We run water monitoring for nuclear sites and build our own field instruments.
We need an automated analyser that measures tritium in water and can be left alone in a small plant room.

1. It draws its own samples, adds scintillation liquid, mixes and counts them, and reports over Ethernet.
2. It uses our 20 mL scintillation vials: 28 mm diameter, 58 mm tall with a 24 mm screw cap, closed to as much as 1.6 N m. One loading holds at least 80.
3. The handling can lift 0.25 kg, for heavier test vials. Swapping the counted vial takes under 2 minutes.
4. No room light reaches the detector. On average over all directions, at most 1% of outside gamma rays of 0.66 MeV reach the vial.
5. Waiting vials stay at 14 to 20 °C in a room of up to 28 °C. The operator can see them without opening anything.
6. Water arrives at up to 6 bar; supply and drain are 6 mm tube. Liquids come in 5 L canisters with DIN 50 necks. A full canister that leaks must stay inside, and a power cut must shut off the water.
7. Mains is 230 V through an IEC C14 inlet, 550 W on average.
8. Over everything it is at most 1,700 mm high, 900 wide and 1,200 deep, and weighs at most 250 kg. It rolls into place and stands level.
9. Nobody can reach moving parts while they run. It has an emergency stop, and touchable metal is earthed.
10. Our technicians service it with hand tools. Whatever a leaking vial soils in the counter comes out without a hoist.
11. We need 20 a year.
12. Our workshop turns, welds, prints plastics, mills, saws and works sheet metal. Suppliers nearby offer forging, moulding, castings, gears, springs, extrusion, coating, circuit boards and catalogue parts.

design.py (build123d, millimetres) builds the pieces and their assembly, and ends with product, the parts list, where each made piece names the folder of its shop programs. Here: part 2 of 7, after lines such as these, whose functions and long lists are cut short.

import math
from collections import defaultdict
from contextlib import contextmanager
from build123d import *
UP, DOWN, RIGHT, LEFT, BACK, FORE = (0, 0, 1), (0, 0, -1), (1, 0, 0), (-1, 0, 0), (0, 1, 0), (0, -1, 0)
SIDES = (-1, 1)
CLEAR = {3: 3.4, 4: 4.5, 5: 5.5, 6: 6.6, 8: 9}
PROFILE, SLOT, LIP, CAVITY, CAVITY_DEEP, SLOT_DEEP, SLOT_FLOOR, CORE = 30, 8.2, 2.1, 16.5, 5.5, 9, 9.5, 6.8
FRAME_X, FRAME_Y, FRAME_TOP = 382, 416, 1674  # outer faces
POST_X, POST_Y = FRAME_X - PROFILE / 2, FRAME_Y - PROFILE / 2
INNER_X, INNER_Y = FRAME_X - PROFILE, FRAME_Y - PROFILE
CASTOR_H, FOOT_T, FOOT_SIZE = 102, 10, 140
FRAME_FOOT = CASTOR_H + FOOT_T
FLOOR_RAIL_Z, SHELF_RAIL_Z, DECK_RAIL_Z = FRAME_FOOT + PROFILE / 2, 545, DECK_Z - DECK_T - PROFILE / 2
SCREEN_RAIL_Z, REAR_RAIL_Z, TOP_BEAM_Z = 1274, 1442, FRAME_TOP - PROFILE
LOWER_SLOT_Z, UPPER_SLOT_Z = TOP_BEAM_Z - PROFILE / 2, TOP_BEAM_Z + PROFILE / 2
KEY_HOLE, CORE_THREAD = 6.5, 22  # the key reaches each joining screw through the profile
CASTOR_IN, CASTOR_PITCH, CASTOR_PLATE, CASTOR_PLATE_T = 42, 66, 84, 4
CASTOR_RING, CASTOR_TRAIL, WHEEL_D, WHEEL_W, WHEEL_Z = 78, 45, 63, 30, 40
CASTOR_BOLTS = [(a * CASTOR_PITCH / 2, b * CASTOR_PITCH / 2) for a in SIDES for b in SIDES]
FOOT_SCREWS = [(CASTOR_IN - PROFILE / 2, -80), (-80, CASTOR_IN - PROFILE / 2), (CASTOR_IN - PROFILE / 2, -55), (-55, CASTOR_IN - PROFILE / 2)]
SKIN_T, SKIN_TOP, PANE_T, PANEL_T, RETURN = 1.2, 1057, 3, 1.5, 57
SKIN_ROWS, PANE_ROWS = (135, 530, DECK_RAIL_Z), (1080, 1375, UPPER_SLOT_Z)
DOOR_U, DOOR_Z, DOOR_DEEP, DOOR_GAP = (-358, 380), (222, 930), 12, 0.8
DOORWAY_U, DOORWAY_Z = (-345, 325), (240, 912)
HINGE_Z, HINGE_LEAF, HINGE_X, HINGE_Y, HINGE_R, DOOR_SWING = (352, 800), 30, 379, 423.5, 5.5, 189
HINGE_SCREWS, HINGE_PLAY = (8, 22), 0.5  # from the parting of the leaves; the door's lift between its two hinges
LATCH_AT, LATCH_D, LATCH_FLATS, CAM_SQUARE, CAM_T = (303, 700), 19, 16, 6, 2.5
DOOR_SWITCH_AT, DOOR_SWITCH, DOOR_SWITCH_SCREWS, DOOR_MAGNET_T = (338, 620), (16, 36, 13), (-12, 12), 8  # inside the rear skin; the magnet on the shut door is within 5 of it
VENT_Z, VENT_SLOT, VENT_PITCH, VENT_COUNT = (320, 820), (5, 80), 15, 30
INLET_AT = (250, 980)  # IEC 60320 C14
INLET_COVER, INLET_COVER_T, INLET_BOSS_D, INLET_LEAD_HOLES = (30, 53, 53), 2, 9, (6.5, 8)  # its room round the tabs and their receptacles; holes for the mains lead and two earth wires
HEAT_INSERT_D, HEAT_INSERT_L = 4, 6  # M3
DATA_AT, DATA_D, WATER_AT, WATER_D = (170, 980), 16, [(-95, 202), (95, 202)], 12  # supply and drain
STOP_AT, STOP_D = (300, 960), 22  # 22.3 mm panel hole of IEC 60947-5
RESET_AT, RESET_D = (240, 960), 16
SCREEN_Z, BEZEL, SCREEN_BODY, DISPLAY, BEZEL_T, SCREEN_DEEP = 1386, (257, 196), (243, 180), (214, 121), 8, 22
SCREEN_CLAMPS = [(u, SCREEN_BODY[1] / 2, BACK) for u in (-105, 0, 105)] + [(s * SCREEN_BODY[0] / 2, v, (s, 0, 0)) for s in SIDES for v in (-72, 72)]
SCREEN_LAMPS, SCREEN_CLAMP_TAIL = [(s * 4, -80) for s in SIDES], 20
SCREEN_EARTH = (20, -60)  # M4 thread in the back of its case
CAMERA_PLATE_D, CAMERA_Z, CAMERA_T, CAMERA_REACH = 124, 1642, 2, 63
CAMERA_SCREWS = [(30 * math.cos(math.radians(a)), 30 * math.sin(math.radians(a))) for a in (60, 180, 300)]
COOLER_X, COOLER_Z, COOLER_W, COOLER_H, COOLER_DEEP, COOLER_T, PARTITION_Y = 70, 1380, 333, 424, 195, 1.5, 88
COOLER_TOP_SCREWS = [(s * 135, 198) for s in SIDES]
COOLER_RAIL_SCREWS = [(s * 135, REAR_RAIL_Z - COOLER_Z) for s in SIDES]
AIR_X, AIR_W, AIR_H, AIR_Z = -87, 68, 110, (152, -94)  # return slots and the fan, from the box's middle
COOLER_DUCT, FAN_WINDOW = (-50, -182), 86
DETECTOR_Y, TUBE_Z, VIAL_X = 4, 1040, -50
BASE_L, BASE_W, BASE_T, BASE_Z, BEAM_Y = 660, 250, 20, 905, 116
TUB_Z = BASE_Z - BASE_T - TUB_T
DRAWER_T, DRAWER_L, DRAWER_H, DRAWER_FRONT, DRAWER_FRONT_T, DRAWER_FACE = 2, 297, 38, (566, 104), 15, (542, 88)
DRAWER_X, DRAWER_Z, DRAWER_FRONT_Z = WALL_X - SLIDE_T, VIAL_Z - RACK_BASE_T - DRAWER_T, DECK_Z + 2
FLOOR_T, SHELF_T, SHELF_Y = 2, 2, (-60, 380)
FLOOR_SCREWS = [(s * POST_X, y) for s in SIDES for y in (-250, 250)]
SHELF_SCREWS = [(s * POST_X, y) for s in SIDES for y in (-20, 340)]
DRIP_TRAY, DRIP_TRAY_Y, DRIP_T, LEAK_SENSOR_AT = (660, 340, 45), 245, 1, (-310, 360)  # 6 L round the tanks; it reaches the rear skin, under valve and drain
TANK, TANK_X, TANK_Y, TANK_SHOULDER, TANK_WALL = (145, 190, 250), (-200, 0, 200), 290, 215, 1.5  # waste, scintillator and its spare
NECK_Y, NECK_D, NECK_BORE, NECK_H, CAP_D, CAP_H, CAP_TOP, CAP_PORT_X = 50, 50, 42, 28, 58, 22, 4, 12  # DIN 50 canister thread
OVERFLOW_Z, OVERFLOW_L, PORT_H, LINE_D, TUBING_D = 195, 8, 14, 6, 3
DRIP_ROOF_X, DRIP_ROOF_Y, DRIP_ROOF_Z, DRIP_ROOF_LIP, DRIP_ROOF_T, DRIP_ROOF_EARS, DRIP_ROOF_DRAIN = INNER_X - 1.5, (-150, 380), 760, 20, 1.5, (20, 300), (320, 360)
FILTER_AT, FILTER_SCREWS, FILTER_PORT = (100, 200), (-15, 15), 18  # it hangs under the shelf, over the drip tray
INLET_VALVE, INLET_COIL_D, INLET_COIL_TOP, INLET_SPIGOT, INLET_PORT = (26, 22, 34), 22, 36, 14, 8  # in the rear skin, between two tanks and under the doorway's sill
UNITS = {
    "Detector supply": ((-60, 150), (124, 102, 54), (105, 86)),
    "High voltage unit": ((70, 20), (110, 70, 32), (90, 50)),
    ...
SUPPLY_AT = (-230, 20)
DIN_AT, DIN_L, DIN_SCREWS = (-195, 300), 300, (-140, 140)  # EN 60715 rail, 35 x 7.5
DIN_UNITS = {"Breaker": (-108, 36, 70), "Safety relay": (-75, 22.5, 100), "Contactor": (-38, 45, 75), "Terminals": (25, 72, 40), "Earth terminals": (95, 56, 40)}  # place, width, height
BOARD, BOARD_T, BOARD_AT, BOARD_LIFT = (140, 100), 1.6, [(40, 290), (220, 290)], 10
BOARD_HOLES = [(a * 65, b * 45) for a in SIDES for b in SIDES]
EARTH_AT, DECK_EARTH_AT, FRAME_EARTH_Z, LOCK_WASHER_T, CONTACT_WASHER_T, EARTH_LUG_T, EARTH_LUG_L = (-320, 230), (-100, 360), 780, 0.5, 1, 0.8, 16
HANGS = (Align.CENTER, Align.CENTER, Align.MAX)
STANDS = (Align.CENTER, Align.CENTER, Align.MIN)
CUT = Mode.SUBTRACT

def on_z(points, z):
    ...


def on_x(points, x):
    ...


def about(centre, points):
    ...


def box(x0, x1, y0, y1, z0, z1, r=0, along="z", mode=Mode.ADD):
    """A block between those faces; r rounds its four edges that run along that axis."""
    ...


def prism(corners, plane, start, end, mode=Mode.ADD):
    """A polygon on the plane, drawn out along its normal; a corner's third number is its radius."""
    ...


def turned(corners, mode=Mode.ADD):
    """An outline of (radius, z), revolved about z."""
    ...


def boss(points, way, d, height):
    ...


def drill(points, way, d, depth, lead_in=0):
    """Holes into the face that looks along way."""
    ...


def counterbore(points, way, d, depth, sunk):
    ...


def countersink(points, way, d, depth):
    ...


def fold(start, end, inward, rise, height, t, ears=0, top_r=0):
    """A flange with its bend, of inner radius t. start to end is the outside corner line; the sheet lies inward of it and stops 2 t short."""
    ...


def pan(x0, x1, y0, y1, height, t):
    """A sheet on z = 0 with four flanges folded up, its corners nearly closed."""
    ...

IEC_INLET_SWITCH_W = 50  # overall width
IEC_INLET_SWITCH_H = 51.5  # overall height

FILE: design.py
IEC_INLET_SWITCH_CORE = 31  # width of the flange without its screw lugs
IEC_INLET_SWITCH_T = 3  # flange thickness
IEC_INLET_SWITCH_CUT_W = 27.5  # cut-out width
IEC_INLET_SWITCH_CUT_H = 47.5  # cut-out height
IEC_INLET_SWITCH_CUT_R = 2  # largest corner radius of the cut-out
IEC_INLET_SWITCH_SCREWS = [-20, 20]  # screws from the middle, along x; none if it snaps in
IEC_INLET_SWITCH_SCREW = 3.4  # screw hole, countersunk for M3
IEC_INLET_SWITCH_CLIPS = []  # sides with a snap, -1 and 1; none if it is screwed
IEC_INLET_SWITCH_PANEL = 5  # panel thickness (snap-in: exact, screwed: the most)
IEC_INLET_SWITCH_INLET_Y = -13.5  # middle of the inlet from the middle of the cut-out
IEC_INLET_SWITCH_FUSE_Y = [0.3]  # middle of the fuse drawer; none without a fuse
IEC_INLET_SWITCH_SWITCH_Y = 14  # middle of the switch
IEC_INLET_SWITCH_TILT = 9  # the rocker's tilt to either side
IEC_INLET_SWITCH_BEHIND = 24  # depth of the body behind the panel's outside
IEC_INLET_SWITCH_TAB = 4.8  # tab width, 0.8 thick
IEC_INLET_SWITCH_TAB_L = 8  # tab length


def make_iec_inlet_switch_inlet():
    floor = IEC_INLET_SWITCH_T - 16.5  # the pins stand on it
    with BuildPart() as inlet:
        with BuildSketch():
            RectangleRounded(IEC_INLET_SWITCH_CORE, IEC_INLET_SWITCH_H, 2)
            for x in IEC_INLET_SWITCH_SCREWS:
                with Locations((x, 0)):
                    Circle(IEC_INLET_SWITCH_W / 2 - abs(x))
            make_hull()
        extrude(amount=IEC_INLET_SWITCH_T)
        with BuildSketch():
            RectangleRounded(IEC_INLET_SWITCH_CUT_W - 0.4, IEC_INLET_SWITCH_CUT_H - 0.4, IEC_INLET_SWITCH_CUT_R + 0.3)
        extrude(amount=-IEC_INLET_SWITCH_BEHIND)
        with BuildSketch(Plane.XY.offset(IEC_INLET_SWITCH_T)):
            with Locations((0, IEC_INLET_SWITCH_INLET_Y)):
                Polygon((-12.3, -8.3), (12.3, -8.3), (12.3, 3.3), (7.3, 8.3), (-7.3, 8.3), (-12.3, 3.3), align=None)
        extrude(amount=-16.5, mode=Mode.SUBTRACT)
        with Locations((-7, IEC_INLET_SWITCH_INLET_Y - 2, floor - 0.5), (7, IEC_INLET_SWITCH_INLET_Y - 2, floor - 0.5), (0, IEC_INLET_SWITCH_INLET_Y + 2, floor - 0.5)):
            Box(2, 4, 15.5, align=(Align.CENTER, Align.CENTER, Align.MIN))
        with Locations((-7, IEC_INLET_SWITCH_INLET_Y - 2, -IEC_INLET_SWITCH_BEHIND), (7, IEC_INLET_SWITCH_INLET_Y - 2, -IEC_INLET_SWITCH_BEHIND), (0, IEC_INLET_SWITCH_INLET_Y + 2, -IEC_INLET_SWITCH_BEHIND), *[(x, IEC_INLET_SWITCH_SWITCH_Y + y, -IEC_INLET_SWITCH_BEHIND) for x in (-4, 4) for y in (-3.5, 3.5)]):
            Box(0.8, IEC_INLET_SWITCH_TAB, 2 * IEC_INLET_SWITCH_TAB_L)
        with Locations((0, IEC_INLET_SWITCH_SWITCH_Y, IEC_INLET_SWITCH_T)):
            Box(19.2, 13, 18, mode=Mode.SUBTRACT)  # the rocker's well
        for x in IEC_INLET_SWITCH_SCREWS:
            with Locations((x, 0, IEC_INLET_SWITCH_T)):
                CounterSinkHole(IEC_INLET_SWITCH_SCREW / 2, 3.2)
        for side in IEC_INLET_SWITCH_CLIPS:  # snaps that spring out behind the panel
            with BuildSketch(Plane.XZ):
                Polygon((side * (IEC_INLET_SWITCH_CUT_W / 2 - 0.5), -IEC_INLET_SWITCH_PANEL - 0.1), (side * (IEC_INLET_SWITCH_CUT_W / 2 + 1), -IEC_INLET_SWITCH_PANEL - 0.1), (side * (IEC_INLET_SWITCH_CUT_W / 2 - 0.5), -IEC_INLET_SWITCH_PANEL - 7), align=None)
            extrude(amount=4, both=True)
        for y in IEC_INLET_SWITCH_FUSE_Y:
            with BuildSketch(Plane.XY.offset(IEC_INLET_SWITCH_T)):
                with Locations((0, y)):
                    Rectangle(24, 8)
                    Rectangle(23, 7, mode=Mode.SUBTRACT)
                with Locations((0, y - 3)):
                    Rectangle(7, 2)  # notch to pull the drawer out
            extrude(amount=-1.5, mode=Mode.SUBTRACT)
    return inlet.part


def make_iec_inlet_switch_rocker():
    with BuildPart() as rocker:
        with BuildSketch(Plane.XZ):
            Polygon((-8.8, 3.2), (0, 1.8), (8.8, 3.2), (8.2, -3), (-8.2, -3), align=None)
        extrude(amount=6.3, both=True)
    return rocker.part.moved(Location((0, IEC_INLET_SWITCH_SWITCH_Y, IEC_INLET_SWITCH_T - 1), (0, -IEC_INLET_SWITCH_TILT, 0)))


RUBBER_GROMMET_HOLE = 20  # hole in the panel
RUBBER_GROMMET_T = 1.5  # panel thickness
RUBBER_GROMMET_BORE = 15  # bore, for the cable
RUBBER_GROMMET_OD = 25  # flange diameter
RUBBER_GROMMET_F = 2  # flange thickness, each side
RUBBER_GROMMET_H = 5.5  # height over all
RUBBER_GROMMET_SKIN = 0  # skin that closes the bore at the outer face, 0 if open


def make_rubber_grommet_grommet():
    with BuildPart() as grommet:
        with Locations((0, 0, RUBBER_GROMMET_F / 2), (0, 0, -RUBBER_GROMMET_T - RUBBER_GROMMET_F / 2)):
            Cylinder(RUBBER_GROMMET_OD / 2, RUBBER_GROMMET_F)
        fillet(grommet.edges(), 0.4 * RUBBER_GROMMET_F)
        with Locations((0, 0, -RUBBER_GROMMET_T / 2)):
            Cylinder(RUBBER_GROMMET_HOLE / 2, RUBBER_GROMMET_T)  # the groove that the panel sits in
        with Locations((0, 0, RUBBER_GROMMET_F - RUBBER_GROMMET_SKIN)):
            Cylinder(RUBBER_GROMMET_BORE / 2, RUBBER_GROMMET_H - RUBBER_GROMMET_SKIN, align=(Align.CENTER, Align.CENTER, Align.MAX), mode=Mode.SUBTRACT)
        rims = grommet.edges().filter_by(GeomType.CIRCLE).filter_by(lambda e: abs(e.radius - RUBBER_GROMMET_BORE / 2) < 0.01).sort_by(Axis.Z)
        fillet(rims[:1] if RUBBER_GROMMET_SKIN else rims, 0.2 * RUBBER_GROMMET_F)
    return grommet.part


MAGNETIC_CATCH_L = 32  # housing length
MAGNETIC_CATCH_W = 13  # depth of the catch, poles included
MAGNETIC_CATCH_H = 13  # housing height
MAGNETIC_CATCH_BLOCK = 15  # length of the housing's middle
MAGNETIC_CATCH_EAR = 3  # thickness of the ears
MAGNETIC_CATCH_HX = 24  # screw slots, apart
MAGNETIC_CATCH_SLOT = 3.5  # slot width
MAGNETIC_CATCH_SLOT_L = 6  # slot length, along the door's travel
MAGNETIC_CATCH_PROUD = 0.8  # how far the poles stand out of the housing
MAGNETIC_CATCH_POLE = 9  # height over both poles
MAGNETIC_CATCH_SL = 30  # strike plate length
MAGNETIC_CATCH_SW = 12  # strike plate width
MAGNETIC_CATCH_ST = 1.2  # strike plate thickness
MAGNETIC_CATCH_SX = 21  # strike plate's screw holes, apart
MAGNETIC_CATCH_SHOLE = 3.4  # strike plate's screw hole


def make_magnetic_catch_housing():
    middle = (MAGNETIC_CATCH_W + MAGNETIC_CATCH_PROUD) / 2
    with BuildPart() as housing:
        with Locations((0, middle, 0)):
            Box(MAGNETIC_CATCH_L, MAGNETIC_CATCH_W - MAGNETIC_CATCH_PROUD, MAGNETIC_CATCH_EAR, align=(Align.CENTER, Align.CENTER, Align.MIN))
            fillet(edges().filter_by(Axis.Z), 3)
            Box(MAGNETIC_CATCH_BLOCK, MAGNETIC_CATCH_W - MAGNETIC_CATCH_PROUD, MAGNETIC_CATCH_H, align=(Align.CENTER, Align.CENTER, Align.MIN))
        fillet(edges().filter_by(Axis.Y).group_by(Axis.Z)[-1], 1)
        with BuildSketch():
            with Locations((-MAGNETIC_CATCH_HX / 2, middle), (MAGNETIC_CATCH_HX / 2, middle)):
                SlotOverall(MAGNETIC_CATCH_SLOT_L, MAGNETIC_CATCH_SLOT, rotation=90)
        extrude(amount=MAGNETIC_CATCH_EAR, mode=Mode.SUBTRACT)
        with Locations((0, 0, MAGNETIC_CATCH_H / 2)):  # the magnet's pocket, with play so that the poles can settle on the strike
            Box(MAGNETIC_CATCH_BLOCK - 3.6, MAGNETIC_CATCH_W - 1.4, MAGNETIC_CATCH_POLE + 0.4, align=(Align.CENTER, Align.MIN, Align.CENTER), mode=Mode.SUBTRACT)
    return housing.part


def make_magnetic_catch_magnet():
    with BuildPart() as magnet:
        with Locations((0, 0, MAGNETIC_CATCH_H / 2)):
            Box(MAGNETIC_CATCH_BLOCK - 4, MAGNETIC_CATCH_W - 2.2, MAGNETIC_CATCH_POLE, align=(Align.CENTER, Align.MIN, Align.CENTER))
            Box(MAGNETIC_CATCH_BLOCK - 4, 2, MAGNETIC_CATCH_POLE - 3, align=(Align.CENTER, Align.MIN, Align.CENTER), mode=Mode.SUBTRACT)  # the magnet lies back between its poles
    return magnet.part


def make_magnetic_catch_strike():
    with BuildPart() as strike:
        with Locations((0, -MAGNETIC_CATCH_ST / 2, MAGNETIC_CATCH_H / 2)):
            Box(MAGNETIC_CATCH_SL, MAGNETIC_CATCH_ST, MAGNETIC_CATCH_SW)
        fillet(edges().filter_by(Axis.Y), 2)
        with Locations(*[Location((x, 0, MAGNETIC_CATCH_H / 2), (-90, 0, 0)) for x in (-MAGNETIC_CATCH_SX / 2, MAGNETIC_CATCH_SX / 2)]):
            CounterSinkHole(MAGNETIC_CATCH_SHOLE / 2, MAGNETIC_CATCH_SHOLE / 2 + 1, depth=MAGNETIC_CATCH_ST, counter_sink_angle=90)
    return strike.part


WELD_STUD_M = 4  # thread, major diameter
WELD_STUD_PITCH = 0.7  # thread pitch
WELD_STUD_L = 8  # length from the sheet, flange included
WELD_STUD_FLANGE = 5.5  # flange diameter
WELD_STUD_H = 1  # flange thickness, 0.7 to 1.4


def make_weld_stud_stud():
    up = (Align.CENTER, Align.CENTER, Align.MIN)
    with BuildPart() as stud:
        Cylinder(WELD_STUD_FLANGE / 2, WELD_STUD_H, align=up)
        chamfer(stud.edges().group_by(Axis.Z)[-1], 0.25 * WELD_STUD_H)
        Cylinder(WELD_STUD_M / 2 - 0.33 * WELD_STUD_PITCH, 2, align=up)  # plain neck, where the rolled thread runs out
        with Locations((0, 0, 2)):
            Cylinder(WELD_STUD_M / 2, WELD_STUD_L - 2, align=up)  # the thread, at its major diameter
        chamfer(stud.edges().group_by(Axis.Z)[-1], 0.6 * WELD_STUD_PITCH)
    return stud.part


FAN_S = 80  # side of the square frame
FAN_T = 25  # depth of the frame
FAN_P = 71.5  # pitch of the four screw holes
FAN_HOLE = 4.3  # screw hole
FAN_FL = 4  # thickness of each of the two flanges
FAN_BORE = 76.4  # air duct's inner diameter
FAN_HUB = 35  # rotor hub's diameter
FAN_BLADES = 7  # blades
FAN_ARMS = 4  # struts that hold the motor
FAN_ARM = 3  # depth of the struts
FAN_WIRE = 1.4  # lead's outer diameter


def make_fan_frame():
    with BuildPart() as frame:
        with BuildSketch(Plane.XY, Plane.XY.offset(FAN_T - FAN_FL)):
            RectangleRounded(FAN_S, FAN_S, (FAN_S - FAN_P) * 0.42)
        extrude(amount=FAN_FL)
        with Locations((0, 0, FAN_T / 2)):
            Cylinder(FAN_S / 2 - 0.2, FAN_T)
            Cylinder(FAN_BORE / 2, FAN_T, mode=Mode.SUBTRACT)
        with Locations((0, 0, FAN_ARM / 2)):
            Cylinder(FAN_HUB / 2, FAN_ARM)  # motor's base, with the circuit board inside
        reach = (FAN_BORE + 1 - FAN_HUB) / 2 + 1
        for k in range(FAN_ARMS):
            with Locations(Location((0, 0, 0), (0, 0, 360 / FAN_ARMS * k - 90)) * Location((FAN_HUB / 2 - 1 + reach / 2, 0, FAN_ARM / 2))):
                Box(reach, 2 * FAN_WIRE + 1.4, FAN_ARM)
        with Locations(*[(x, y, FAN_T / 2) for x in (-FAN_P / 2, FAN_P / 2) for y in (-FAN_P / 2, FAN_P / 2)]):
            Cylinder(FAN_HOLE / 2, FAN_T, mode=Mode.SUBTRACT)
        with Locations((0, -FAN_HUB / 2 + 1 - FAN_S / 2, FAN_WIRE / 2)):
            Box(2 * FAN_WIRE + 0.1, FAN_S, FAN_WIRE + 0.1, mode=Mode.SUBTRACT)  # the leads' channel, out through the flange
    return frame.part


def make_fan_rotor():
    low, high = FAN_ARM + 0.4, FAN_T - 0.5
    tall, tip = high - low - 0.8, FAN_BORE / 2 - 0.012 * FAN_S - 0.1
    with BuildPart() as blade:
        for r, lean in ((FAN_HUB / 2 - 0.6, 48), (tip + 2, 28)):
            c, s = math.cos(math.radians(lean)), math.sin(math.radians(lean))
            half = tall / s / 2 * 0.94
            with BuildSketch(Plane((r, 0, (low + high) / 2), (0, c, s), (1, 0, 0))):
                with BuildLine():
                    ThreePointArc((-half, 0), (0, half * 0.14 + 0.5 + FAN_S / 150), (half, 0))
                    ThreePointArc((half, 0), (0, half * 0.14), (-half, 0))
                make_face()
        loft()
        with Locations((0, 0, (low + high) / 2)):
            Cylinder(tip, high - low, mode=Mode.INTERSECT)
    with BuildPart() as rotor:
        with Locations((0, 0, (low + high) / 2)):
            Cylinder(FAN_HUB / 2, high - low)
        fillet(rotor.edges().group_by(Axis.Z)[-1], FAN_HUB * 0.04)
        for k in range(FAN_BLADES):
            add(blade.part.rotate(Axis.Z, 360 / FAN_BLADES * k))
    return rotor.part


def make_fan_leads():
    start, end = -FAN_HUB / 2 + 0.9, -FAN_S / 2 - 12  # the first 12 mm of about 300
    with BuildPart() as leads:
        with Locations(*[Location((x, (start + end) / 2, FAN_WIRE / 2), (90, 0, 0)) for x in (-FAN_WIRE / 2, FAN_WIRE / 2)]):
            Cylinder(FAN_WIRE / 2 - 0.02, start - end)
    return leads.part


MICROSWITCH_L = 27.8  # body length
MICROSWITCH_H = 15.9  # body height
MICROSWITCH_T = 10.3  # body thickness
MICROSWITCH_HOLE = 3.1  # mounting holes
MICROSWITCH_HX = 22.2  # holes' distance along the body
MICROSWITCH_HY = 10.3  # holes' distance across the body
MICROSWITCH_PLUNGER = 6.3  # plunger's place along the body, from its middle
MICROSWITCH_FREE = 10.75  # plunger's top above the body's middle, free
MICROSWITCH_TAB = 4.8  # width of the push-on terminals
MICROSWITCH_TAB_T = 0.5  # terminals' thickness
MICROSWITCH_TAB_L = 8  # terminals' length


def make_microswitch_body():
    mid = MICROSWITCH_T / 2
    with BuildPart() as body:
        with Locations((0, 0, mid)):
            Box(MICROSWITCH_L, MICROSWITCH_H, MICROSWITCH_T)
        fillet(body.edges().filter_by(Axis.Z), 1)
        with Locations(*[(s * MICROSWITCH_HX / 2, -s * MICROSWITCH_HY / 2, mid) for s in (-1, 1)]):
            Cylinder(MICROSWITCH_HOLE / 2, MICROSWITCH_T, mode=Mode.SUBTRACT)
        with Locations((0, 0, MICROSWITCH_T)):
            Box(14, 8, 0.5, mode=Mode.SUBTRACT)  # the sunk field for the ratings
        with Locations(Location((MICROSWITCH_PLUNGER, MICROSWITCH_H / 2, mid), (90, 0, 0))):
            Cylinder(1.7, 12, mode=Mode.SUBTRACT)
        with Locations((-9, -MICROSWITCH_H / 2 - MICROSWITCH_TAB_L / 2 + 0.5, mid)):
            Box(MICROSWITCH_TAB_T, MICROSWITCH_TAB_L + 1, MICROSWITCH_TAB)  # common
        with Locations(*[(MICROSWITCH_L / 2 + MICROSWITCH_TAB_L / 2 - 0.5, y, mid) for y in (4.5, -1.5)]):
            Box(MICROSWITCH_TAB_L + 1, MICROSWITCH_TAB_T, MICROSWITCH_TAB)  # normally closed, normally open
        with Locations(Location((-9, -MICROSWITCH_H / 2 - MICROSWITCH_TAB_L + 3, mid), (0, 90, 0))):
            Cylinder(0.8, 3, mode=Mode.SUBTRACT)
        with Locations(Location((MICROSWITCH_L / 2 + MICROSWITCH_TAB_L - 3, 1.5, mid), (90, 0, 0))):
            Cylinder(0.8, 9, mode=Mode.SUBTRACT)
    return body.part


def make_microswitch_plunger():
    with BuildPart() as plunger:
        with Locations(Location((MICROSWITCH_PLUNGER, MICROSWITCH_FREE, MICROSWITCH_T / 2), (90, 0, 0))):
            Cylinder(1.6, 6, align=(Align.CENTER, Align.CENTER, Align.MIN))
        fillet(plunger.edges().group_by(Axis.Y)[-1], 1)
    return plunger.part


POWER_SUPPLY_ENCLOSED_L = 225  # length
POWER_SUPPLY_ENCLOSED_W = 124  # width
POWER_SUPPLY_ENCLOSED_H = 41  # height
POWER_SUPPLY_ENCLOSED_HOLES = [[-75.0, -25.0], [-75.0, 25.0], [75.0, -25.0], [75.0, 25.0]]  # threaded holes in the base, x and y
POWER_SUPPLY_ENCLOSED_THREAD = 4  # their thread
POWER_SUPPLY_ENCLOSED_SCREW_IN = 4  # how deep a screw may enter the base
POWER_SUPPLY_ENCLOSED_ENDS = 9  # screw terminals
POWER_SUPPLY_ENCLOSED_PITCH = 9.5  # terminals, centre to centre
POWER_SUPPLY_ENCLOSED_STEP = 17  # length of the terminals' end
POWER_SUPPLY_ENCLOSED_VENTS = [15, 13]  # ventilation holes along and across
POWER_SUPPLY_ENCLOSED_VENT_X = 26.5  # middle of the ventilation holes
POWER_SUPPLY_ENCLOSED_FAN = [60]  # fan diameter; none if it cools by itself


def make_power_supply_enclosed_supply():
    edge = POWER_SUPPLY_ENCLOSED_L / 2 - POWER_SUPPLY_ENCLOSED_STEP  # the cover ends here, the terminals begin
    side = -POWER_SUPPLY_ENCLOSED_W / 2 + 3 + POWER_SUPPLY_ENCLOSED_ENDS * POWER_SUPPLY_ENCLOSED_PITCH / 2  # middle of the terminals
    low = Align.CENTER, Align.CENTER, Align.MIN
    with BuildPart() as supply:
        with Locations((-POWER_SUPPLY_ENCLOSED_STEP / 2, 0, 0)):
            Box(POWER_SUPPLY_ENCLOSED_L - POWER_SUPPLY_ENCLOSED_STEP, POWER_SUPPLY_ENCLOSED_W, POWER_SUPPLY_ENCLOSED_H, align=low)
        Box(POWER_SUPPLY_ENCLOSED_L, POWER_SUPPLY_ENCLOSED_W, 1.5, align=low)
        with Locations((edge + POWER_SUPPLY_ENCLOSED_STEP / 2 - 1, side, 0)):
            Box(POWER_SUPPLY_ENCLOSED_STEP - 2, POWER_SUPPLY_ENCLOSED_ENDS * POWER_SUPPLY_ENCLOSED_PITCH + 1.5, POWER_SUPPLY_ENCLOSED_H - 13, align=low)
        with Locations(*[(edge + POWER_SUPPLY_ENCLOSED_STEP / 2 - 1, side + (k - POWER_SUPPLY_ENCLOSED_ENDS / 2) * POWER_SUPPLY_ENCLOSED_PITCH, 0) for k in range(POWER_SUPPLY_ENCLOSED_ENDS + 1)]):
            Box(POWER_SUPPLY_ENCLOSED_STEP - 2, 1.5, POWER_SUPPLY_ENCLOSED_H - 5, align=low)
        with Locations(*[(edge + POWER_SUPPLY_ENCLOSED_STEP / 2, side + (k + 0.5 - POWER_SUPPLY_ENCLOSED_ENDS / 2) * POWER_SUPPLY_ENCLOSED_PITCH, POWER_SUPPLY_ENCLOSED_H - 13) for k in range(POWER_SUPPLY_ENCLOSED_ENDS)]):
            Cylinder(POWER_SUPPLY_ENCLOSED_PITCH * 0.35, 2.5, align=low)  # terminal screws
        with Locations(*[(edge + POWER_SUPPLY_ENCLOSED_STEP / 2, side + (k + 0.5 - POWER_SUPPLY_ENCLOSED_ENDS / 2) * POWER_SUPPLY_ENCLOSED_PITCH, POWER_SUPPLY_ENCLOSED_H - 10.5) for k in range(POWER_SUPPLY_ENCLOSED_ENDS)]):
            Box(POWER_SUPPLY_ENCLOSED_PITCH * 0.6, 1, 1.6, mode=Mode.SUBTRACT)
        with Locations(Location((edge, POWER_SUPPLY_ENCLOSED_W / 2 - 5, POWER_SUPPLY_ENCLOSED_H / 2), (0, 90, 0))):
            Cylinder(2.5, 4, align=low)  # trims the output voltage
        with Locations((POWER_SUPPLY_ENCLOSED_VENT_X, 0, POWER_SUPPLY_ENCLOSED_H)):
            with GridLocations(8, 8, *POWER_SUPPLY_ENCLOSED_VENTS):
                Cylinder(2.5, 2, mode=Mode.SUBTRACT)
        for fan in POWER_SUPPLY_ENCLOSED_FAN:
            with BuildSketch(Plane.XY.offset(POWER_SUPPLY_ENCLOSED_H)):
                with Locations((-POWER_SUPPLY_ENCLOSED_L / 2 + fan / 2 + 8, 0)):
                    for r in (1, 0.78, 0.56):
                        Circle(r * fan / 2)
                        Circle(r * fan / 2 - 4, mode=Mode.SUBTRACT)
                    Rectangle(fan, 3, mode=Mode.SUBTRACT)
                    Rectangle(3, fan, mode=Mode.SUBTRACT)
            extrude(amount=-1, mode=Mode.SUBTRACT)
        with Locations(*[(x, y, 0) for x, y in POWER_SUPPLY_ENCLOSED_HOLES]):
            Cylinder(POWER_SUPPLY_ENCLOSED_THREAD / 2, POWER_SUPPLY_ENCLOSED_SCREW_IN, align=low, mode=Mode.SUBTRACT)
    return supply.part


def make_power_supply_enclosed_terminal_cover():
    edge = POWER_SUPPLY_ENCLOSED_L / 2 - POWER_SUPPLY_ENCLOSED_STEP
    with BuildPart() as cover:
        with Locations((edge + 0.3, -POWER_SUPPLY_ENCLOSED_W / 2 + 3 + POWER_SUPPLY_ENCLOSED_ENDS * POWER_SUPPLY_ENCLOSED_PITCH / 2, POWER_SUPPLY_ENCLOSED_H - 0.5)):
            Box(POWER_SUPPLY_ENCLOSED_STEP - 0.3, POWER_SUPPLY_ENCLOSED_ENDS * POWER_SUPPLY_ENCLOSED_PITCH + 1.5, 1.2, align=(Align.MIN, Align.CENTER, Align.MAX))
        with Locations((POWER_SUPPLY_ENCLOSED_L / 2, -POWER_SUPPLY_ENCLOSED_W / 2 + 3 + POWER_SUPPLY_ENCLOSED_ENDS * POWER_SUPPLY_ENCLOSED_PITCH / 2, POWER_SUPPLY_ENCLOSED_H - 0.5)):
            Box(1.2, POWER_SUPPLY_ENCLOSED_ENDS * POWER_SUPPLY_ENCLOSED_PITCH + 1.5, 7, align=(Align.MAX, Align.CENTER, Align.MAX))
    return cover.part


# ---------------------------------------------------------------- frame
def slotted_section(cells, size=PROFILE):
    """Section of slot-8 profile, one square cell or two in a row along y, with a core hole in each."""
    half = [(SLOT / 2, 1), (SLOT / 2, -LIP), (CAVITY / 2, -LIP), (CAVITY / 2, -CAVITY_DEEP), (SLOT_FLOOR / 2, -SLOT_DEEP)]
    centres = [(k - (cells - 1) / 2) * size for k in range(cells)]
    slots = [Location((s * size / 2, y), -90 * s) for s in SIDES for y in centres] + [Location((0, s * cells * size / 2), 90 - 90 * s) for s in SIDES]
    with BuildSketch() as section:
        RectangleRounded(size, cells * size, 2)
        with Locations(*slots):
            Polygon(*[(-u, v) for u, v in half], *half[::-1], align=None, mode=CUT)
        with Locations(*[(0, y) for y in centres]):
            Circle(CORE / 2, mode=CUT)
        if cells == 2:
            Polygon((13, -4.5), (13, 4.5), (8.5, 4.5), (3.5, 9.5), (-3.5, 9.5), (-8.5, 4.5), (-13, 4.5), (-13, -4.5), (-8.5, -4.5), (-3.5, -9.5), (3.5, -9.5), (8.5, -4.5), align=None, mode=CUT)
        if size > PROFILE:
            with GridLocations(size - 14, size - 14, 2, 2):
                RectangleRounded(9, 9, 1, mode=CUT)
    return section.sketch


def tapped_length(cells, length, size=PROFILE):
    """A length of profile along z with its cores tapped M8 at both ends."""
    extrude(slotted_section(cells, size), amount=length)
    cores = [(0, (k - (cells - 1) / 2) * size) for k in range(cells)]
    drill(on_z(cores, 0), DOWN, 8, CORE_THREAD)
    drill(on_z(cores, length), UP, 8, CORE_THREAD)


def make_post():
    beams = [z + s * PROFILE / 2 for z in (TUB_Z - PROFILE, TOP_BEAM_Z) for s in SIDES]
    levels = [z - FRAME_FOOT for z in (FLOOR_RAIL_Z, SHELF_RAIL_Z, DECK_RAIL_Z, SCREEN_RAIL_Z, REAR_RAIL_Z, *beams)]
    with BuildPart() as post:
        extrude(slotted_section(1), amount=FRAME_TOP - FRAME_FOOT)
        drill([(PROFILE / 2, 0, z) for z in levels], RIGHT, KEY_HOLE, PROFILE)
        drill([(0, PROFILE / 2, z) for z in levels], BACK, KEY_HOLE, PROFILE)
    return post.part


def make_cross_rail():
    with BuildPart() as rail:
        tapped_length(1, 2 * INNER_X)
    return rail.part


def make_side_rail():
    with BuildPart() as rail:
        tapped_length(1, 2 * INNER_Y)
    return rail.part


def make_cross_beam():
    with BuildPart() as beam:
        tapped_length(2, 2 * INNER_X)
    return beam.part


def make_side_beam():
    keys = [(-PROFILE / 2, INNER_Y)] + [(a * PROFILE / 2, INNER_Y + DETECTOR_Y + b * BEAM_Y) for a in SIDES for b in SIDES]
    with BuildPart() as beam:
        tapped_length(2, 2 * INNER_Y)
        drill(on_x(keys, PROFILE / 2), RIGHT, KEY_HOLE, PROFILE)
    return beam.part


def make_foot_plate():
    out, far = CASTOR_IN, CASTOR_IN - FOOT_SIZE
    with BuildPart() as plate:
        prism([(out, out, 2), (far, out, 2), (far, 0), (-out, -out), (0, far), (out, far, 2)], Plane.XY, 0, FOOT_T)
        drill(on_z(CASTOR_BOLTS, 0), DOWN, 8, FOOT_T)
        countersink(on_z(FOOT_SCREWS, 0), DOWN, 6, FOOT_T)
    return plate.part


def make_castor_body():
    """Levelling castor, its wheel toward -y: top plate, and a cast ring and fork under it."""
    ring, under = CASTOR_RING / 2, CASTOR_H - CASTOR_PLATE_T
    with BuildPart() as body:
        turned([(9, 22), (ring - 3, 22), (ring, 26), (ring, 48), (ring - 5, 48), (ring - 5, 42), (9, 42)])
        turned([(0, 78), (ring - 3, 78), (ring - 3, 86), (ring - 9, 92), (ring - 9, under), (0, under)])
        box(-9, 9, ring - 9, ring - 1, 40, 84, 2)
        prism([(-8, 24), (-8, 90), (-38, 90, 8), (-66, 66, 6), (-56, 44), (-56, 30, 5), (-30, 24)], Plane.YZ, -WHEEL_W / 2 - 8, WHEEL_W / 2 + 8)
        drill([(WHEEL_W / 2 + 1, -CASTOR_TRAIL, WHEEL_Z)], RIGHT, WHEEL_D + 5, WHEEL_W + 2)
        drill([(0, 0, 78)], UP, 60, 36)
        drill([(0, 0, 42)], UP, 18, 20)
        boss([(-WHEEL_W / 2 - 10, -CASTOR_TRAIL, WHEEL_Z)], RIGHT, 10, WHEEL_W + 20)
        box(-CASTOR_PLATE / 2, CASTOR_PLATE / 2, -CASTOR_PLATE / 2, CASTOR_PLATE / 2, under, CASTOR_H, 6)
        drill(on_z(CASTOR_BOLTS, CASTOR_H), UP, CLEAR[8], CASTOR_PLATE_T)
    return body.part


def make_castor_wheel():
    r, w = WHEEL_D / 2, WHEEL_W / 2
    with BuildPart() as wheel:
        turned([(5.05, -w - 0.9), (11, -w - 0.9), (13, 4 - w), (r - 8, 4 - w), (r - 6, -w), (r - 2, -w), (r, 2 - w), (r, w - 2), (r - 2, w), (r - 6, w), (r - 8, w - 4), (13, w - 4), (11, w + 0.9), (5.05, w + 0.9)])
    return wheel.part


def make_castor_foot():
    """Rubber pad, spindle and star wheel, wound down."""
    with BuildPart() as foot:
        turned([(0, 0), (22, 0), (22, 8), (16, 14), (9, 14), (9, 42), (0, 42)])
        boss([(0, 0, 42)], UP, 22, 36)
        boss([(0, 0, 68)], UP, 56, 9)
        with Locations((0, 0, 68)), PolarLocations(30, 8):
            Cylinder(6, 9, align=STANDS, mode=CUT)
    return foot.part


def notched_sheet(t):
    """A sheet as large as the frame, cut back round the four posts."""
    box(-FRAME_X, FRAME_X, -FRAME_Y, FRAME_Y, 0, t)
    for a in SIDES:
        for b in SIDES:
            box(a * (INNER_X - 0.5), a * FRAME_X, b * (INNER_Y - 0.5), b * FRAME_Y, 0, t, mode=CUT)


def make_floor():
    with BuildPart() as floor:
        notched_sheet(FLOOR_T)
        drill(on_z(FLOOR_SCREWS, FLOOR_T), UP, CLEAR[4], FLOOR_T)
    return floor.part


def trough(half, y0, y1, height, t):
    """A channel along x, to be closed by two welded ends."""
    box(-half, half, y0 + 2 * t, y1 - 2 * t, 0, t)
    for y, inward in ((y0, BACK), (y1, FORE)):
        fold((-half, y, 0), (half, y, 0), inward, UP, height, t)


def make_drip_tray():
    length, width, height = DRIP_TRAY
    with BuildPart() as tray:
        trough(length / 2, -width / 2, width / 2, height, DRIP_T)
    return tray.part


def make_drip_tray_end():
    _, width, height = DRIP_TRAY
    with BuildPart() as end:
        box(-width / 2, width / 2, 0, height, 0, DRIP_T, 2 * DRIP_T)
    return end.part


DRIP_ROOF_SLOT_Z = TUB_Z - 1.5 * PROFILE

def make_drip_roof():
    """Hangs between the wet deck and the electrics, and drains into the drip tray."""
    with BuildPart() as roof:
        trough(DRIP_ROOF_X, *DRIP_ROOF_Y, DRIP_ROOF_LIP, DRIP_ROOF_T)
        drill([(*DRIP_ROOF_DRAIN, DRIP_ROOF_T)], UP, WATER_D + 0.3, DRIP_ROOF_T)
    return roof.part


def make_drip_roof_end():
    (y0, y1), lip, hole = DRIP_ROOF_Y, DRIP_ROOF_LIP, DRIP_ROOF_SLOT_Z - DRIP_ROOF_Z
    ears = [corner for y in DRIP_ROOF_EARS[::-1] for corner in ((y + 15, lip, 4), (y + 15, hole + 10, 4), (y - 15, hole + 10, 4), (y - 15, lip, 4))]
    with BuildPart() as end:
        prism([(y0, 0, 2 * DRIP_ROOF_T), (y1, 0, 2 * DRIP_ROOF_T), (y1, lip), *ears, (y0, lip)], Plane.XY, 0, DRIP_ROOF_T)
        drill([(y, hole, DRIP_ROOF_T) for y in DRIP_ROOF_EARS], UP, CLEAR[4], DRIP_ROOF_T)
    return end.part


def make_roof_drain():
    r, hose = WATER_D / 2, LINE_D / 2
    with BuildPart() as drain:
        turned([(hose, -16), (r, -16), (r, 0), (r + 4, 0), (r + 3, 0.8), (hose, 0.8)])
    return drain.part


def make_leak_sensor():
    with BuildPart() as sensor:
        box(-8, 8, -15, 15, 0, 12, 3)
        box(-8, 8, -9, 9, 0, 0.5, mode=CUT)
    return sensor.part


def make_tank(overflow=False):
    (w, length, h), t, top = TANK, TANK_WALL, TANK_SHOULDER
    with BuildPart() as tank:
        box(-w / 2, w / 2, -length / 2, length / 2, 0, top, 20)
        boss([(0, NECK_Y, top)], UP, NECK_D, NECK_H)
        box(-10, 10, -75, 10, top, h, 8, "x")
        box(-10, 10, -63, -2, top, h - 12, mode=CUT)
        box(t - w / 2, w / 2 - t, t - length / 2, length / 2 - t, t, top - t, 20 - t, mode=CUT)
        drill([(0, NECK_Y, top + NECK_H)], UP, NECK_BORE, NECK_H + t)
        if overflow:
            boss([(w / 2, NECK_Y, OVERFLOW_Z)], RIGHT, LINE_D + 6, OVERFLOW_L)
            drill([(w / 2 + OVERFLOW_L, NECK_Y, OVERFLOW_Z)], RIGHT, LINE_D, OVERFLOW_L + t)
    return tank.part


def tank_cap():
    """Its seat is on z = 0."""
    turned([(0, 0), (NECK_D / 2, 0), (NECK_D / 2, CAP_TOP - CAP_H), (CAP_D / 2, CAP_TOP - CAP_H), (CAP_D / 2, CAP_TOP), (0, CAP_TOP)])


def cap_ports(places, d):
    """Push-in ports for that line, and a vent."""
    boss(on_z(places, CAP_TOP), UP, d + 6, PORT_H)
    drill(on_z(places, CAP_TOP + PORT_H), UP, d, CAP_TOP + PORT_H)
    drill([(0, 15, CAP_TOP)], UP, 2, CAP_TOP)


def make_tank_cap():
    with BuildPart() as cap:
        tank_cap()
    return cap.part


def make_waste_cap():
    """Its float rises only if the overflow is blocked or shut."""
    with BuildPart() as cap:
        tank_cap()
        cap_ports([(s * CAP_PORT_X, 0) for s in SIDES], LINE_D)
        boss([(0, -10, 0)], DOWN, 6, 48)
        boss([(0, -10, -30)], DOWN, 18, 15)
    return cap.part


def make_suction_lance():
    """It draws from 2 above the tank's floor; its float falls before it draws air."""
    foot = TANK_WALL + 2 - TANK_SHOULDER - NECK_H
    with BuildPart() as lance:
        tank_cap()
        turned([(0, 0), (4, 0), (4, foot + 40), (12, foot + 40), (12, foot + 22), (4, foot + 22), (4, foot + 10), (8, foot + 10), (8, foot), (0, foot)])
        cap_ports([(0, 0)], TUBING_D)
        drill([(0, 0, 0)], UP, TUBING_D, -foot)
    return lance.part


def make_filter():
    with BuildPart() as housing:
        box(-25, 25, -25, 25, 0, 30, 6)
        turned([(0, 30), (22, 30), (22, 100), (14, 110), (0, 110)])
        drill([(25, 0, FILTER_PORT)], RIGHT, LINE_D, 25)
        drill([(-25, 0, FILTER_PORT)], LEFT, TUBING_D, 25)
        drill([(x, 0, 0) for x in FILTER_SCREWS], DOWN, 4, 8)
    return housing.part


def make_inlet_valve():
    """Its threaded spigot is the supply's port, so no joint inside the cabinet is under pressure while it is shut."""
    w, h, length = INLET_VALVE
    with BuildPart() as valve:
        box(-w / 2, w / 2, -h / 2, h / 2, -length, 0, 3)
        boss([(0, h / 2, -length / 2)], BACK, INLET_COIL_D, INLET_COIL_TOP - h / 2)
        boss([(0, 0, 0)], UP, WATER_D, INLET_SPIGOT)
        boss([(0, 0, -length)], DOWN, LINE_D + 6, INLET_PORT)
        drill([(0, 0, INLET_SPIGOT)], UP, LINE_D, INLET_SPIGOT + length + INLET_PORT)
    return valve.part


def unit_holes(name):
    a, b = UNITS[name][2]
    return [(i * a / 2, j * b / 2) for i in SIDES for j in SIDES]


FILTER_HOLES = about(FILTER_AT, [(x, 0) for x in FILTER_SCREWS])


def make_shelf():
    t, (y0, y1) = SHELF_T, SHELF_Y
    with BuildPart() as shelf:
        box(-FRAME_X, FRAME_X, y0 + 2 * t, y1 - 2 * t, 0, t)
        for y, inward in ((y0, BACK), (y1, FORE)):
            fold((2 - INNER_X, y, t), (INNER_X - 2, y, t), inward, DOWN, 25, t)
            for s in SIDES:
                box(s * (INNER_X - 2), s * FRAME_X, y, y + inward[1] * 3 * t, 0, t, mode=CUT)
        screws = [p for name, unit in UNITS.items() for p in about(unit[0], unit_holes(name))] + about(SUPPLY_AT, POWER_SUPPLY_ENCLOSED_HOLES)
        drill(on_z(SHELF_SCREWS + screws + about(DIN_AT, [(x, 0) for x in DIN_SCREWS]) + FILTER_HOLES + [EARTH_AT], t), UP, CLEAR[4], t)
        drill(on_z([p for at in BOARD_AT for p in about(at, BOARD_HOLES)], t), UP, CLEAR[3], t)
    return shelf.part


def make_unit(name):
    """A boxed electronic unit with a stepped terminal end toward +y."""
    length, width, height = UNITS[name][1]
    with BuildPart() as unit:
        box(-length / 2, length / 2, -width / 2, width / 2, 0, height, 1.5)
        box(5 - length / 2, length / 2 - 5, width / 2 - 8, width / 2, height / 2, height, mode=CUT)
        with Locations((0, -4, height)), GridLocations(10, 1, int(length / 10) - 2, 1):
            Box(3, width / 2, 2, mode=CUT)
        drill(on_z(unit_holes(name), 0), DOWN, 4, 6)
    return unit.part


def make_din_rail():
    half = [(13.5, 0), (13.5, 6.5), (17.5, 6.5), (17.5, 7.5), (12.5, 7.5), (12.5, 1)]
    with BuildPart() as rail:
        prism(half + [(-y, z) for y, z in half[::-1]], Plane.YZ, -DIN_L / 2, DIN_L / 2)
        drill([(x, 0, 1) for x in DIN_SCREWS], UP, CLEAR[4], 1)
    return rail.part


def make_din_unit(name):
    _, width, height = DIN_UNITS[name]
    with BuildPart() as unit:
        box(-width / 2, width / 2, -42, 42, 4, 0.65 * height)
        box(-width / 2, width / 2, -22.5, 22.5, 4, height)
        box(-width / 2, width / 2, -17.5, 17.5, 6.5, 7.5, mode=CUT)
        box(-width / 2, width / 2, -16.5, 16.5, 4, 6.5, mode=CUT)
    return unit.part


def make_earth_lug():
    with BuildPart() as lug:
        box(-4, 8, -4, 4, 0, EARTH_LUG_T, 3.5)
        boss([(6, 0, 2.4)], RIGHT, 4.5, EARTH_LUG_L - 6)
        drill([(0, 0, EARTH_LUG_T)], UP, 4.3, EARTH_LUG_T)
    return lug.part


def make_motion_board():
    with BuildPart() as board:
        box(-BOARD[0] / 2, BOARD[0] / 2, -BOARD[1] / 2, BOARD[1] / 2, 0, BOARD_T)
        drill(on_z(BOARD_HOLES, BOARD_T), UP, 3.2, BOARD_T)
    return board.part


# ---------------------------------------------------------------- skins and panes: each lies flat, its foot on y = 0 and its outside up
def post_holes(half, rows):
    return [(s * half, z) for s in SIDES for z in rows]


SKIN_RAIL_HOLES = [(0, FLOOR_RAIL_Z), (0, DECK_RAIL_Z)]
PANE_BEAM_HOLES = [(0, UPPER_SLOT_Z)]
ROOF_HOLES = [(s * POST_X, y) for s in SIDES for y in (-300, 300)] + [(0, POST_Y)]
HINGE_HOLES = [(-POST_X, z) for d in HINGE_SCREWS for z in (HINGE_Z[0] - d, HINGE_Z[1] + HINGE_PLAY + d)]
COVER_HOLES = post_holes(POST_X, (1190, 1560))


def wall_holes(points, foot, d, t):
    drill([(u, z - foot, t) for u, z in points], UP, d, t)


def skin(half_width, post):
    box(-half_width, half_width, 0, SKIN_TOP - CASTOR_H, 0, SKIN_T)
    wall_holes(post_holes(post, SKIN_ROWS) + SKIN_RAIL_HOLES, CASTOR_H, CLEAR[4], SKIN_T)


def make_front_skin():
    with BuildPart() as sheet:
        skin(FRAME_X + SKIN_T, POST_X)
    return sheet.part


def make_right_skin():
    with BuildPart() as sheet:
        skin(FRAME_Y, POST_Y)
    return sheet.part


def make_left_skin():
    with BuildPart() as sheet:
        skin(FRAME_Y, POST_Y)
        wall_holes([STOP_AT], CASTOR_H, STOP_D + 0.3, SKIN_T)
        wall_holes([RESET_AT], CASTOR_H, RESET_D + 0.3, SKIN_T)
    return sheet.part


def make_reset_body():
    with BuildPart() as body:
        turned([(0, -28), (7, -28), (7, -14), (RESET_D / 2, -14), (RESET_D / 2, 0), (10, 0), (9, 2), (6.1, 2), (6.1, -6), (0, -6)])
    return body.part


def make_reset_cap():
    with BuildPart() as cap:
        turned([(0, -4), (6, -4), (6, 3.5), (5.5, 4), (0, 4)])
    return cap.part


def make_rear_skin():
    (u, z), w, h = INLET_AT, IEC_INLET_SWITCH_CUT_W, IEC_INLET_SWITCH_CUT_H
    with BuildPart() as sheet:
        box(-FRAME_X - SKIN_T, FRAME_X + SKIN_T, 0, SKIN_TOP - CASTOR_H, 0, SKIN_T)
        wall_holes(post_holes(POST_X, SKIN_ROWS[::2]) + SKIN_RAIL_HOLES + HINGE_HOLES, CASTOR_H, CLEAR[4], SKIN_T)
        box(*DOORWAY_U, DOORWAY_Z[0] - CASTOR_H, DOORWAY_Z[1] - CASTOR_H, 0, SKIN_T, 10, mode=CUT)
        box(u - w / 2, u + w / 2, z - CASTOR_H - h / 2, z - CASTOR_H + h / 2, 0, SKIN_T, 2, mode=CUT)
        wall_holes([(u + du, z) for du in IEC_INLET_SWITCH_SCREWS], CASTOR_H, CLEAR[3], SKIN_T)
        wall_holes([DATA_AT], CASTOR_H, DATA_D + 0.3, SKIN_T)
        wall_holes(WATER_AT, CASTOR_H, WATER_D + 0.3, SKIN_T)
        wall_holes(DOOR_SWITCH_HOLES, CASTOR_H, CLEAR[3], SKIN_T)
    return sheet.part


INLET_TABS = (IEC_INLET_SWITCH_SWITCH_Y + 3.5, IEC_INLET_SWITCH_INLET_Y + 2)  # where the mains lead and the earth wires leave


def make_inlet_cover():
    """Shuts in all the inlet's tabs, for they lie ahead of the breaker and within reach of the door. The inlet's own screws hold its rim to the skin."""
    (w, h, deep), t = INLET_COVER, INLET_COVER_T
    bosses = [(u, 0, 0) for u in IEC_INLET_SWITCH_SCREWS]
    with BuildPart() as cover:
        box(-w / 2 - t, w / 2 + t, -h / 2 - t, h / 2 + t, -deep - t, 0, 2 * t)
        boss(bosses, DOWN, INLET_BOSS_D, deep + t)
        box(-w / 2, w / 2, -h / 2, h / 2, -deep, 0, t, mode=CUT)
        drill(bosses, UP, HEAT_INSERT_D, HEAT_INSERT_L + 2)
        for y, d in zip(INLET_TABS, INLET_LEAD_HOLES):
            drill([(0, y, -deep)], UP, d, t)
    return cover.part


def make_heat_insert():
    with BuildPart() as insert:
        Cylinder(HEAT_INSERT_D / 2, HEAT_INSERT_L, align=HANGS)
        drill([(0, 0, 0)], UP, 3, HEAT_INSERT_L)
    return insert.part


DOOR_Y = FRAME_Y + SKIN_T + DOOR_GAP + DOOR_DEEP
DOOR_HINGE_HOLES = [z for d in HINGE_SCREWS for z in (HINGE_Z[0] + d, HINGE_Z[1] - d)]


def make_door():
    """A pan, its outside on z = 0."""
    with BuildPart() as door:
        pan(-DOOR_U[1], -DOOR_U[0], 0, DOOR_Z[1] - DOOR_Z[0], DOOR_DEEP, SKIN_T)
        with BuildSketch() as openings:
            with Locations((-LATCH_AT[0], LATCH_AT[1] - DOOR_Z[0])):
                Circle(LATCH_D / 2 + 0.15)
                Rectangle(LATCH_FLATS + 0.3, 2 * LATCH_D, mode=Mode.INTERSECT)
            with Locations(*[(-sum(DOOR_U) / 2, z - DOOR_Z[0]) for z in VENT_Z]), GridLocations(VENT_PITCH, 1, VENT_COUNT, 1):
                SlotOverall(*VENT_SLOT[::-1], rotation=90)
        extrude(openings.sketch, amount=SKIN_T, mode=CUT)
        drill([(-DOOR_U[0], z - DOOR_Z[0], DOOR_Y - HINGE_Y) for z in DOOR_HINGE_HOLES], RIGHT, CLEAR[3], SKIN_T)
    return door.part


DOOR_SWITCH_HOLES = about(DOOR_SWITCH_AT, [(0, z) for z in DOOR_SWITCH_SCREWS])


def make_door_switch():
    """Its face lies on the rear skin's inside, and it senses the door's magnet through the aluminium."""
    w, h, deep = DOOR_SWITCH
    with BuildPart() as switch:
        box(-w / 2, w / 2, -h / 2, h / 2, -deep, 0, 2)
        drill([(0, z, 0) for z in DOOR_SWITCH_SCREWS], UP, 3, 8)
    return switch.part


def make_door_magnet():
    w, h, _ = DOOR_SWITCH
    with BuildPart() as magnet:
        box(-w / 2, w / 2, -h / 2, h / 2, -DOOR_MAGNET_T, 0, 2)
    return magnet.part


def make_hinge_pin_leaf():
    """The fixed half of the lower hinge, about its pin."""
    back = FRAME_Y + SKIN_T - HINGE_Y
    with BuildPart() as leaf:
        prism([(-19.5, back), (HINGE_R, back), (HINGE_R, HINGE_R, 2), (-19.5, HINGE_R, 2)], Plane.XY, -HINGE_LEAF, 0)
        boss([(0, 0, 0)], UP, 5, 20)
        counterbore([(POST_X - HINGE_X, HINGE_R, -d) for d in HINGE_SCREWS], BACK, 4, HINGE_R - back, 5)
    return leaf.part


def make_hinge_top_leaf():
    """The upper hinge is of the other hand. Its pin points down, so the door can't be lifted off."""
    with BuildPart() as leaf:
        add(mirror(make_hinge_pin_leaf(), Plane.XY, mode=Mode.PRIVATE))
    return leaf.part


def make_hinge_door_leaf():
    reach = -DOOR_U[0] - HINGE_X
    with BuildPart() as leaf:
        box(reach, 0, -HINGE_R, HINGE_R, 0, HINGE_LEAF)
        boss([(0, 0, 0)], UP, 2 * HINGE_R, HINGE_LEAF)
        drill([(0, 0, 0)], DOWN, 5.1, 22)
        drill([(reach, 0, d) for d in HINGE_SCREWS], LEFT, 3, 9)
    return leaf.part


def make_latch_body():
    with BuildPart() as body:
        turned([(5.1, -11), (LATCH_D / 2, -11), (LATCH_D / 2, 0), (12, 0), (11, 4), (7.1, 4), (7.1, -4), (5.1, -4)])
        for s in SIDES:
            box(s * LATCH_FLATS / 2, s * LATCH_D, -LATCH_D, LATCH_D, -11, 0, mode=CUT)
    return body.part


LATCH_REACH = DOOR_Y - FRAME_Y + 0.3


def make_latch_plug():
    with BuildPart() as plug:
        turned([(0, -LATCH_REACH), (5, -LATCH_REACH), (5, -4), (7, -4), (7, 4), (0, 4)])
        box(-3, 3, -3, 3, -2, 4, mode=CUT)
        box(-CAM_SQUARE / 2, CAM_SQUARE / 2, -CAM_SQUARE / 2, CAM_SQUARE / 2, 0.3 - CAM_T - LATCH_REACH, -LATCH_REACH)
        drill([(0, 0, 0.3 - CAM_T - LATCH_REACH)], DOWN, 4, 9)
    return plug.part


def make_latch_cam():
    with BuildPart() as cam:
        box(-9, 32, -9, 9, -LATCH_REACH - CAM_T, -LATCH_REACH, 6)
        with Locations((0, 0, -LATCH_REACH)):
            Box(CAM_SQUARE + 0.1, CAM_SQUARE + 0.1, CAM_T, align=HANGS, mode=CUT)
    return cam.part


PANE_END = FRAME_Y - 2 * PANE_T  # side panes and roof stop short of the front cover's bends
PANE_H = FRAME_TOP - SKIN_TOP


def make_side_pane():
    with BuildPart() as pane:
        box(-PANE_END, PANE_END, 0, PANE_H, 0, PANE_T)
        wall_holes(post_holes(POST_Y, PANE_ROWS) + PANE_BEAM_HOLES, SKIN_TOP, 5.5, PANE_T)
    return pane.part


def make_roof():
    with BuildPart() as roof:
        box(-FRAME_X - PANE_T, FRAME_X + PANE_T, -PANE_END, FRAME_Y + PANEL_T, 0, PANE_T)
        drill(on_z(ROOF_HOLES, PANE_T), UP, 5.5, PANE_T)
    return roof.part


def make_front_cover():
    """Clear front with returns that lap the side panes and the roof."""
    t = PANE_T
    half, top = FRAME_X + 2 * t, PANE_H + 2 * t
    w, h = SCREEN_BODY[0] + 1, SCREEN_BODY[1] + 1
    with BuildPart() as cover:
        box(2 * t - half, half - 2 * t, 0, top - 2 * t, 0, t)
        for s in SIDES:
            fold((s * half, 0, t), (s * half, top - 2 * t, t), (-s, 0, 0), DOWN, RETURN, t)
            drill([(s * half, z - SKIN_TOP, POST_Y - FRAME_Y) for z in PANE_ROWS], (s, 0, 0), 5.5, t)
        fold((2 * t - half, top, t), (half - 2 * t, top, t), FORE, DOWN, RETURN, t)
        box(-w / 2, w / 2, SCREEN_Z - SKIN_TOP - h / 2, SCREEN_Z - SKIN_TOP + h / 2, 0, t, 3, mode=CUT)
        box(-DRAWER_FRONT[0] / 2 - 2, DRAWER_FRONT[0] / 2 + 2, -10, DRAWER_FRONT_Z + DRAWER_FRONT[1] + 2 - SKIN_TOP, 0, t, 4, mode=CUT)
        wall_holes(COVER_HOLES, SKIN_TOP, 5.5, t)
    return cover.part


def make_rear_panel():
    with BuildPart() as panel:
        box(-FRAME_X, FRAME_X, 0, PANE_H, 0, PANEL_T)
        cooler = [(-COOLER_X - x, COOLER_Z + z) for x, z in COOLER_TOP_SCREWS + COOLER_RAIL_SCREWS]
        wall_holes(post_holes(POST_X, PANE_ROWS) + cooler, SKIN_TOP, CLEAR[4], PANEL_T)
        for z, w, h in zip(AIR_Z, (AIR_W, FAN_WINDOW), (AIR_H, FAN_WINDOW)):
            u, v = -COOLER_X - AIR_X, COOLER_Z + z - SKIN_TOP
            box(u - w / 2, u + w / 2, v - h / 2, v + h / 2, 0, PANEL_T, 1, mode=CUT)
        wall_holes([(-COOLER_X - COOLER_DUCT[0], COOLER_Z + COOLER_DUCT[1])], SKIN_TOP, RUBBER_GROMMET_OD + 3, PANEL_T)
    return panel.part


def make_screen_case():
    (w, h), (bw, bh) = BEZEL, SCREEN_BODY
    with BuildPart() as case:
        box(-w / 2, w / 2, -h / 2, h / 2, 0, BEZEL_T, 6)
        box(1 - w / 2, w / 2 - 1, 1 - h / 2, h / 2 - 1, BEZEL_T - 1, BEZEL_T, 5, mode=CUT)
        box(-bw / 2, bw / 2, -bh / 2, bh / 2, -PANE_T - SCREEN_DEEP, 0, 3)
        boss([(110, -83, BEZEL_T - 1)], UP, 14, 2)
        for u, v, way in SCREEN_CLAMPS:
            drill([(u, v, -19)], way, 3, 6)
        drill([(*SCREEN_EARTH, -PANE_T - SCREEN_DEEP)], DOWN, 4, 8)
    return case.part


def make_screen_glass():
    (w, h), (dw, dh) = BEZEL, DISPLAY
    with BuildPart() as glass:
        box(2 - w / 2, w / 2 - 2, 2 - h / 2, h / 2 - 2, BEZEL_T - 1, BEZEL_T, 4)
        box(-dw / 2 - 1, dw / 2 + 1, -dh / 2 - 1, dh / 2 + 1, BEZEL_T - 1, BEZEL_T, mode=CUT)
        drill([(110, -83, BEZEL_T)], UP, 16, 1)
        drill([(0, 84, BEZEL_T)], UP, 6, 1)
        drill(on_z(SCREEN_LAMPS, BEZEL_T), UP, 5, 1)
    return glass.part


def make_screen_display():
    with BuildPart() as display:
        box(-DISPLAY[0] / 2, DISPLAY[0] / 2, -DISPLAY[1] / 2, DISPLAY[1] / 2, BEZEL_T - 1, BEZEL_T)
    return display.part


def make_screen_clamp():
    """An open frame on the screen's side; its jack screw points along +x at the cover."""
    with BuildPart() as clamp:
        box(-SCREEN_CLAMP_TAIL, 10, -7, 7, 0, 11, 1, "x")
        box(2 - SCREEN_CLAMP_TAIL, 5, -5, 5, 2, 11, mode=CUT)
        box(-SCREEN_CLAMP_TAIL, 2 - SCREEN_CLAMP_TAIL, -3, 3, 4, 11, mode=CUT)
        boss([(3.5, 0, 7)], RIGHT, 7, 1.5)
        boss([(10, 0, 7)], RIGHT, 4, 6)
        drill([(0, 0, 2)], UP, CLEAR[3], 2)
    return clamp.part


def make_camera_plate():
    t, reach = CAMERA_T, CAMERA_REACH
    with BuildPart() as plate:
        Cylinder(CAMERA_PLATE_D / 2, t, align=HANGS)
        for turn in (0, 90):
            out, along = Vector(LEFT).rotate(Axis.Z, turn), Vector(BACK).rotate(Axis.Z, turn)
            a, b = out * (reach - 2 * t - 1) - along * 30, out * (reach + 5) + along * 30
            box(a.X, b.X, a.Y, b.Y, -t, 0, mode=CUT)
            a, b = out * (reach - 10) - along * 12, out * (reach - 2 * t) + along * 12
            box(a.X, b.X, a.Y, b.Y, -t, 0)
            fold(out * reach - along * 12, out * reach + along * 12, -out, DOWN, 21, t, top_r=3)
            drill([out * reach + Vector(0, 0, LOWER_SLOT_Z - CAMERA_Z)], out, CLEAR[4], t)
        drill(on_z(CAMERA_SCREWS, 0), UP, CLEAR[3], t)
    return plate.part


def make_camera():
    with BuildPart() as camera:
        Cylinder(38, 26, align=HANGS)
        with Locations((0, 0, -26)):
            Sphere(25)
        drill(on_z(CAMERA_SCREWS, 0), UP, 3, 8)
    return camera.part


# ---------------------------------------------------------------- cooler box: y = 0 on the rear panel
FAN_SCREWS = [(a * FAN_P / 2, b * FAN_P / 2) for a in SIDES for b in SIDES]
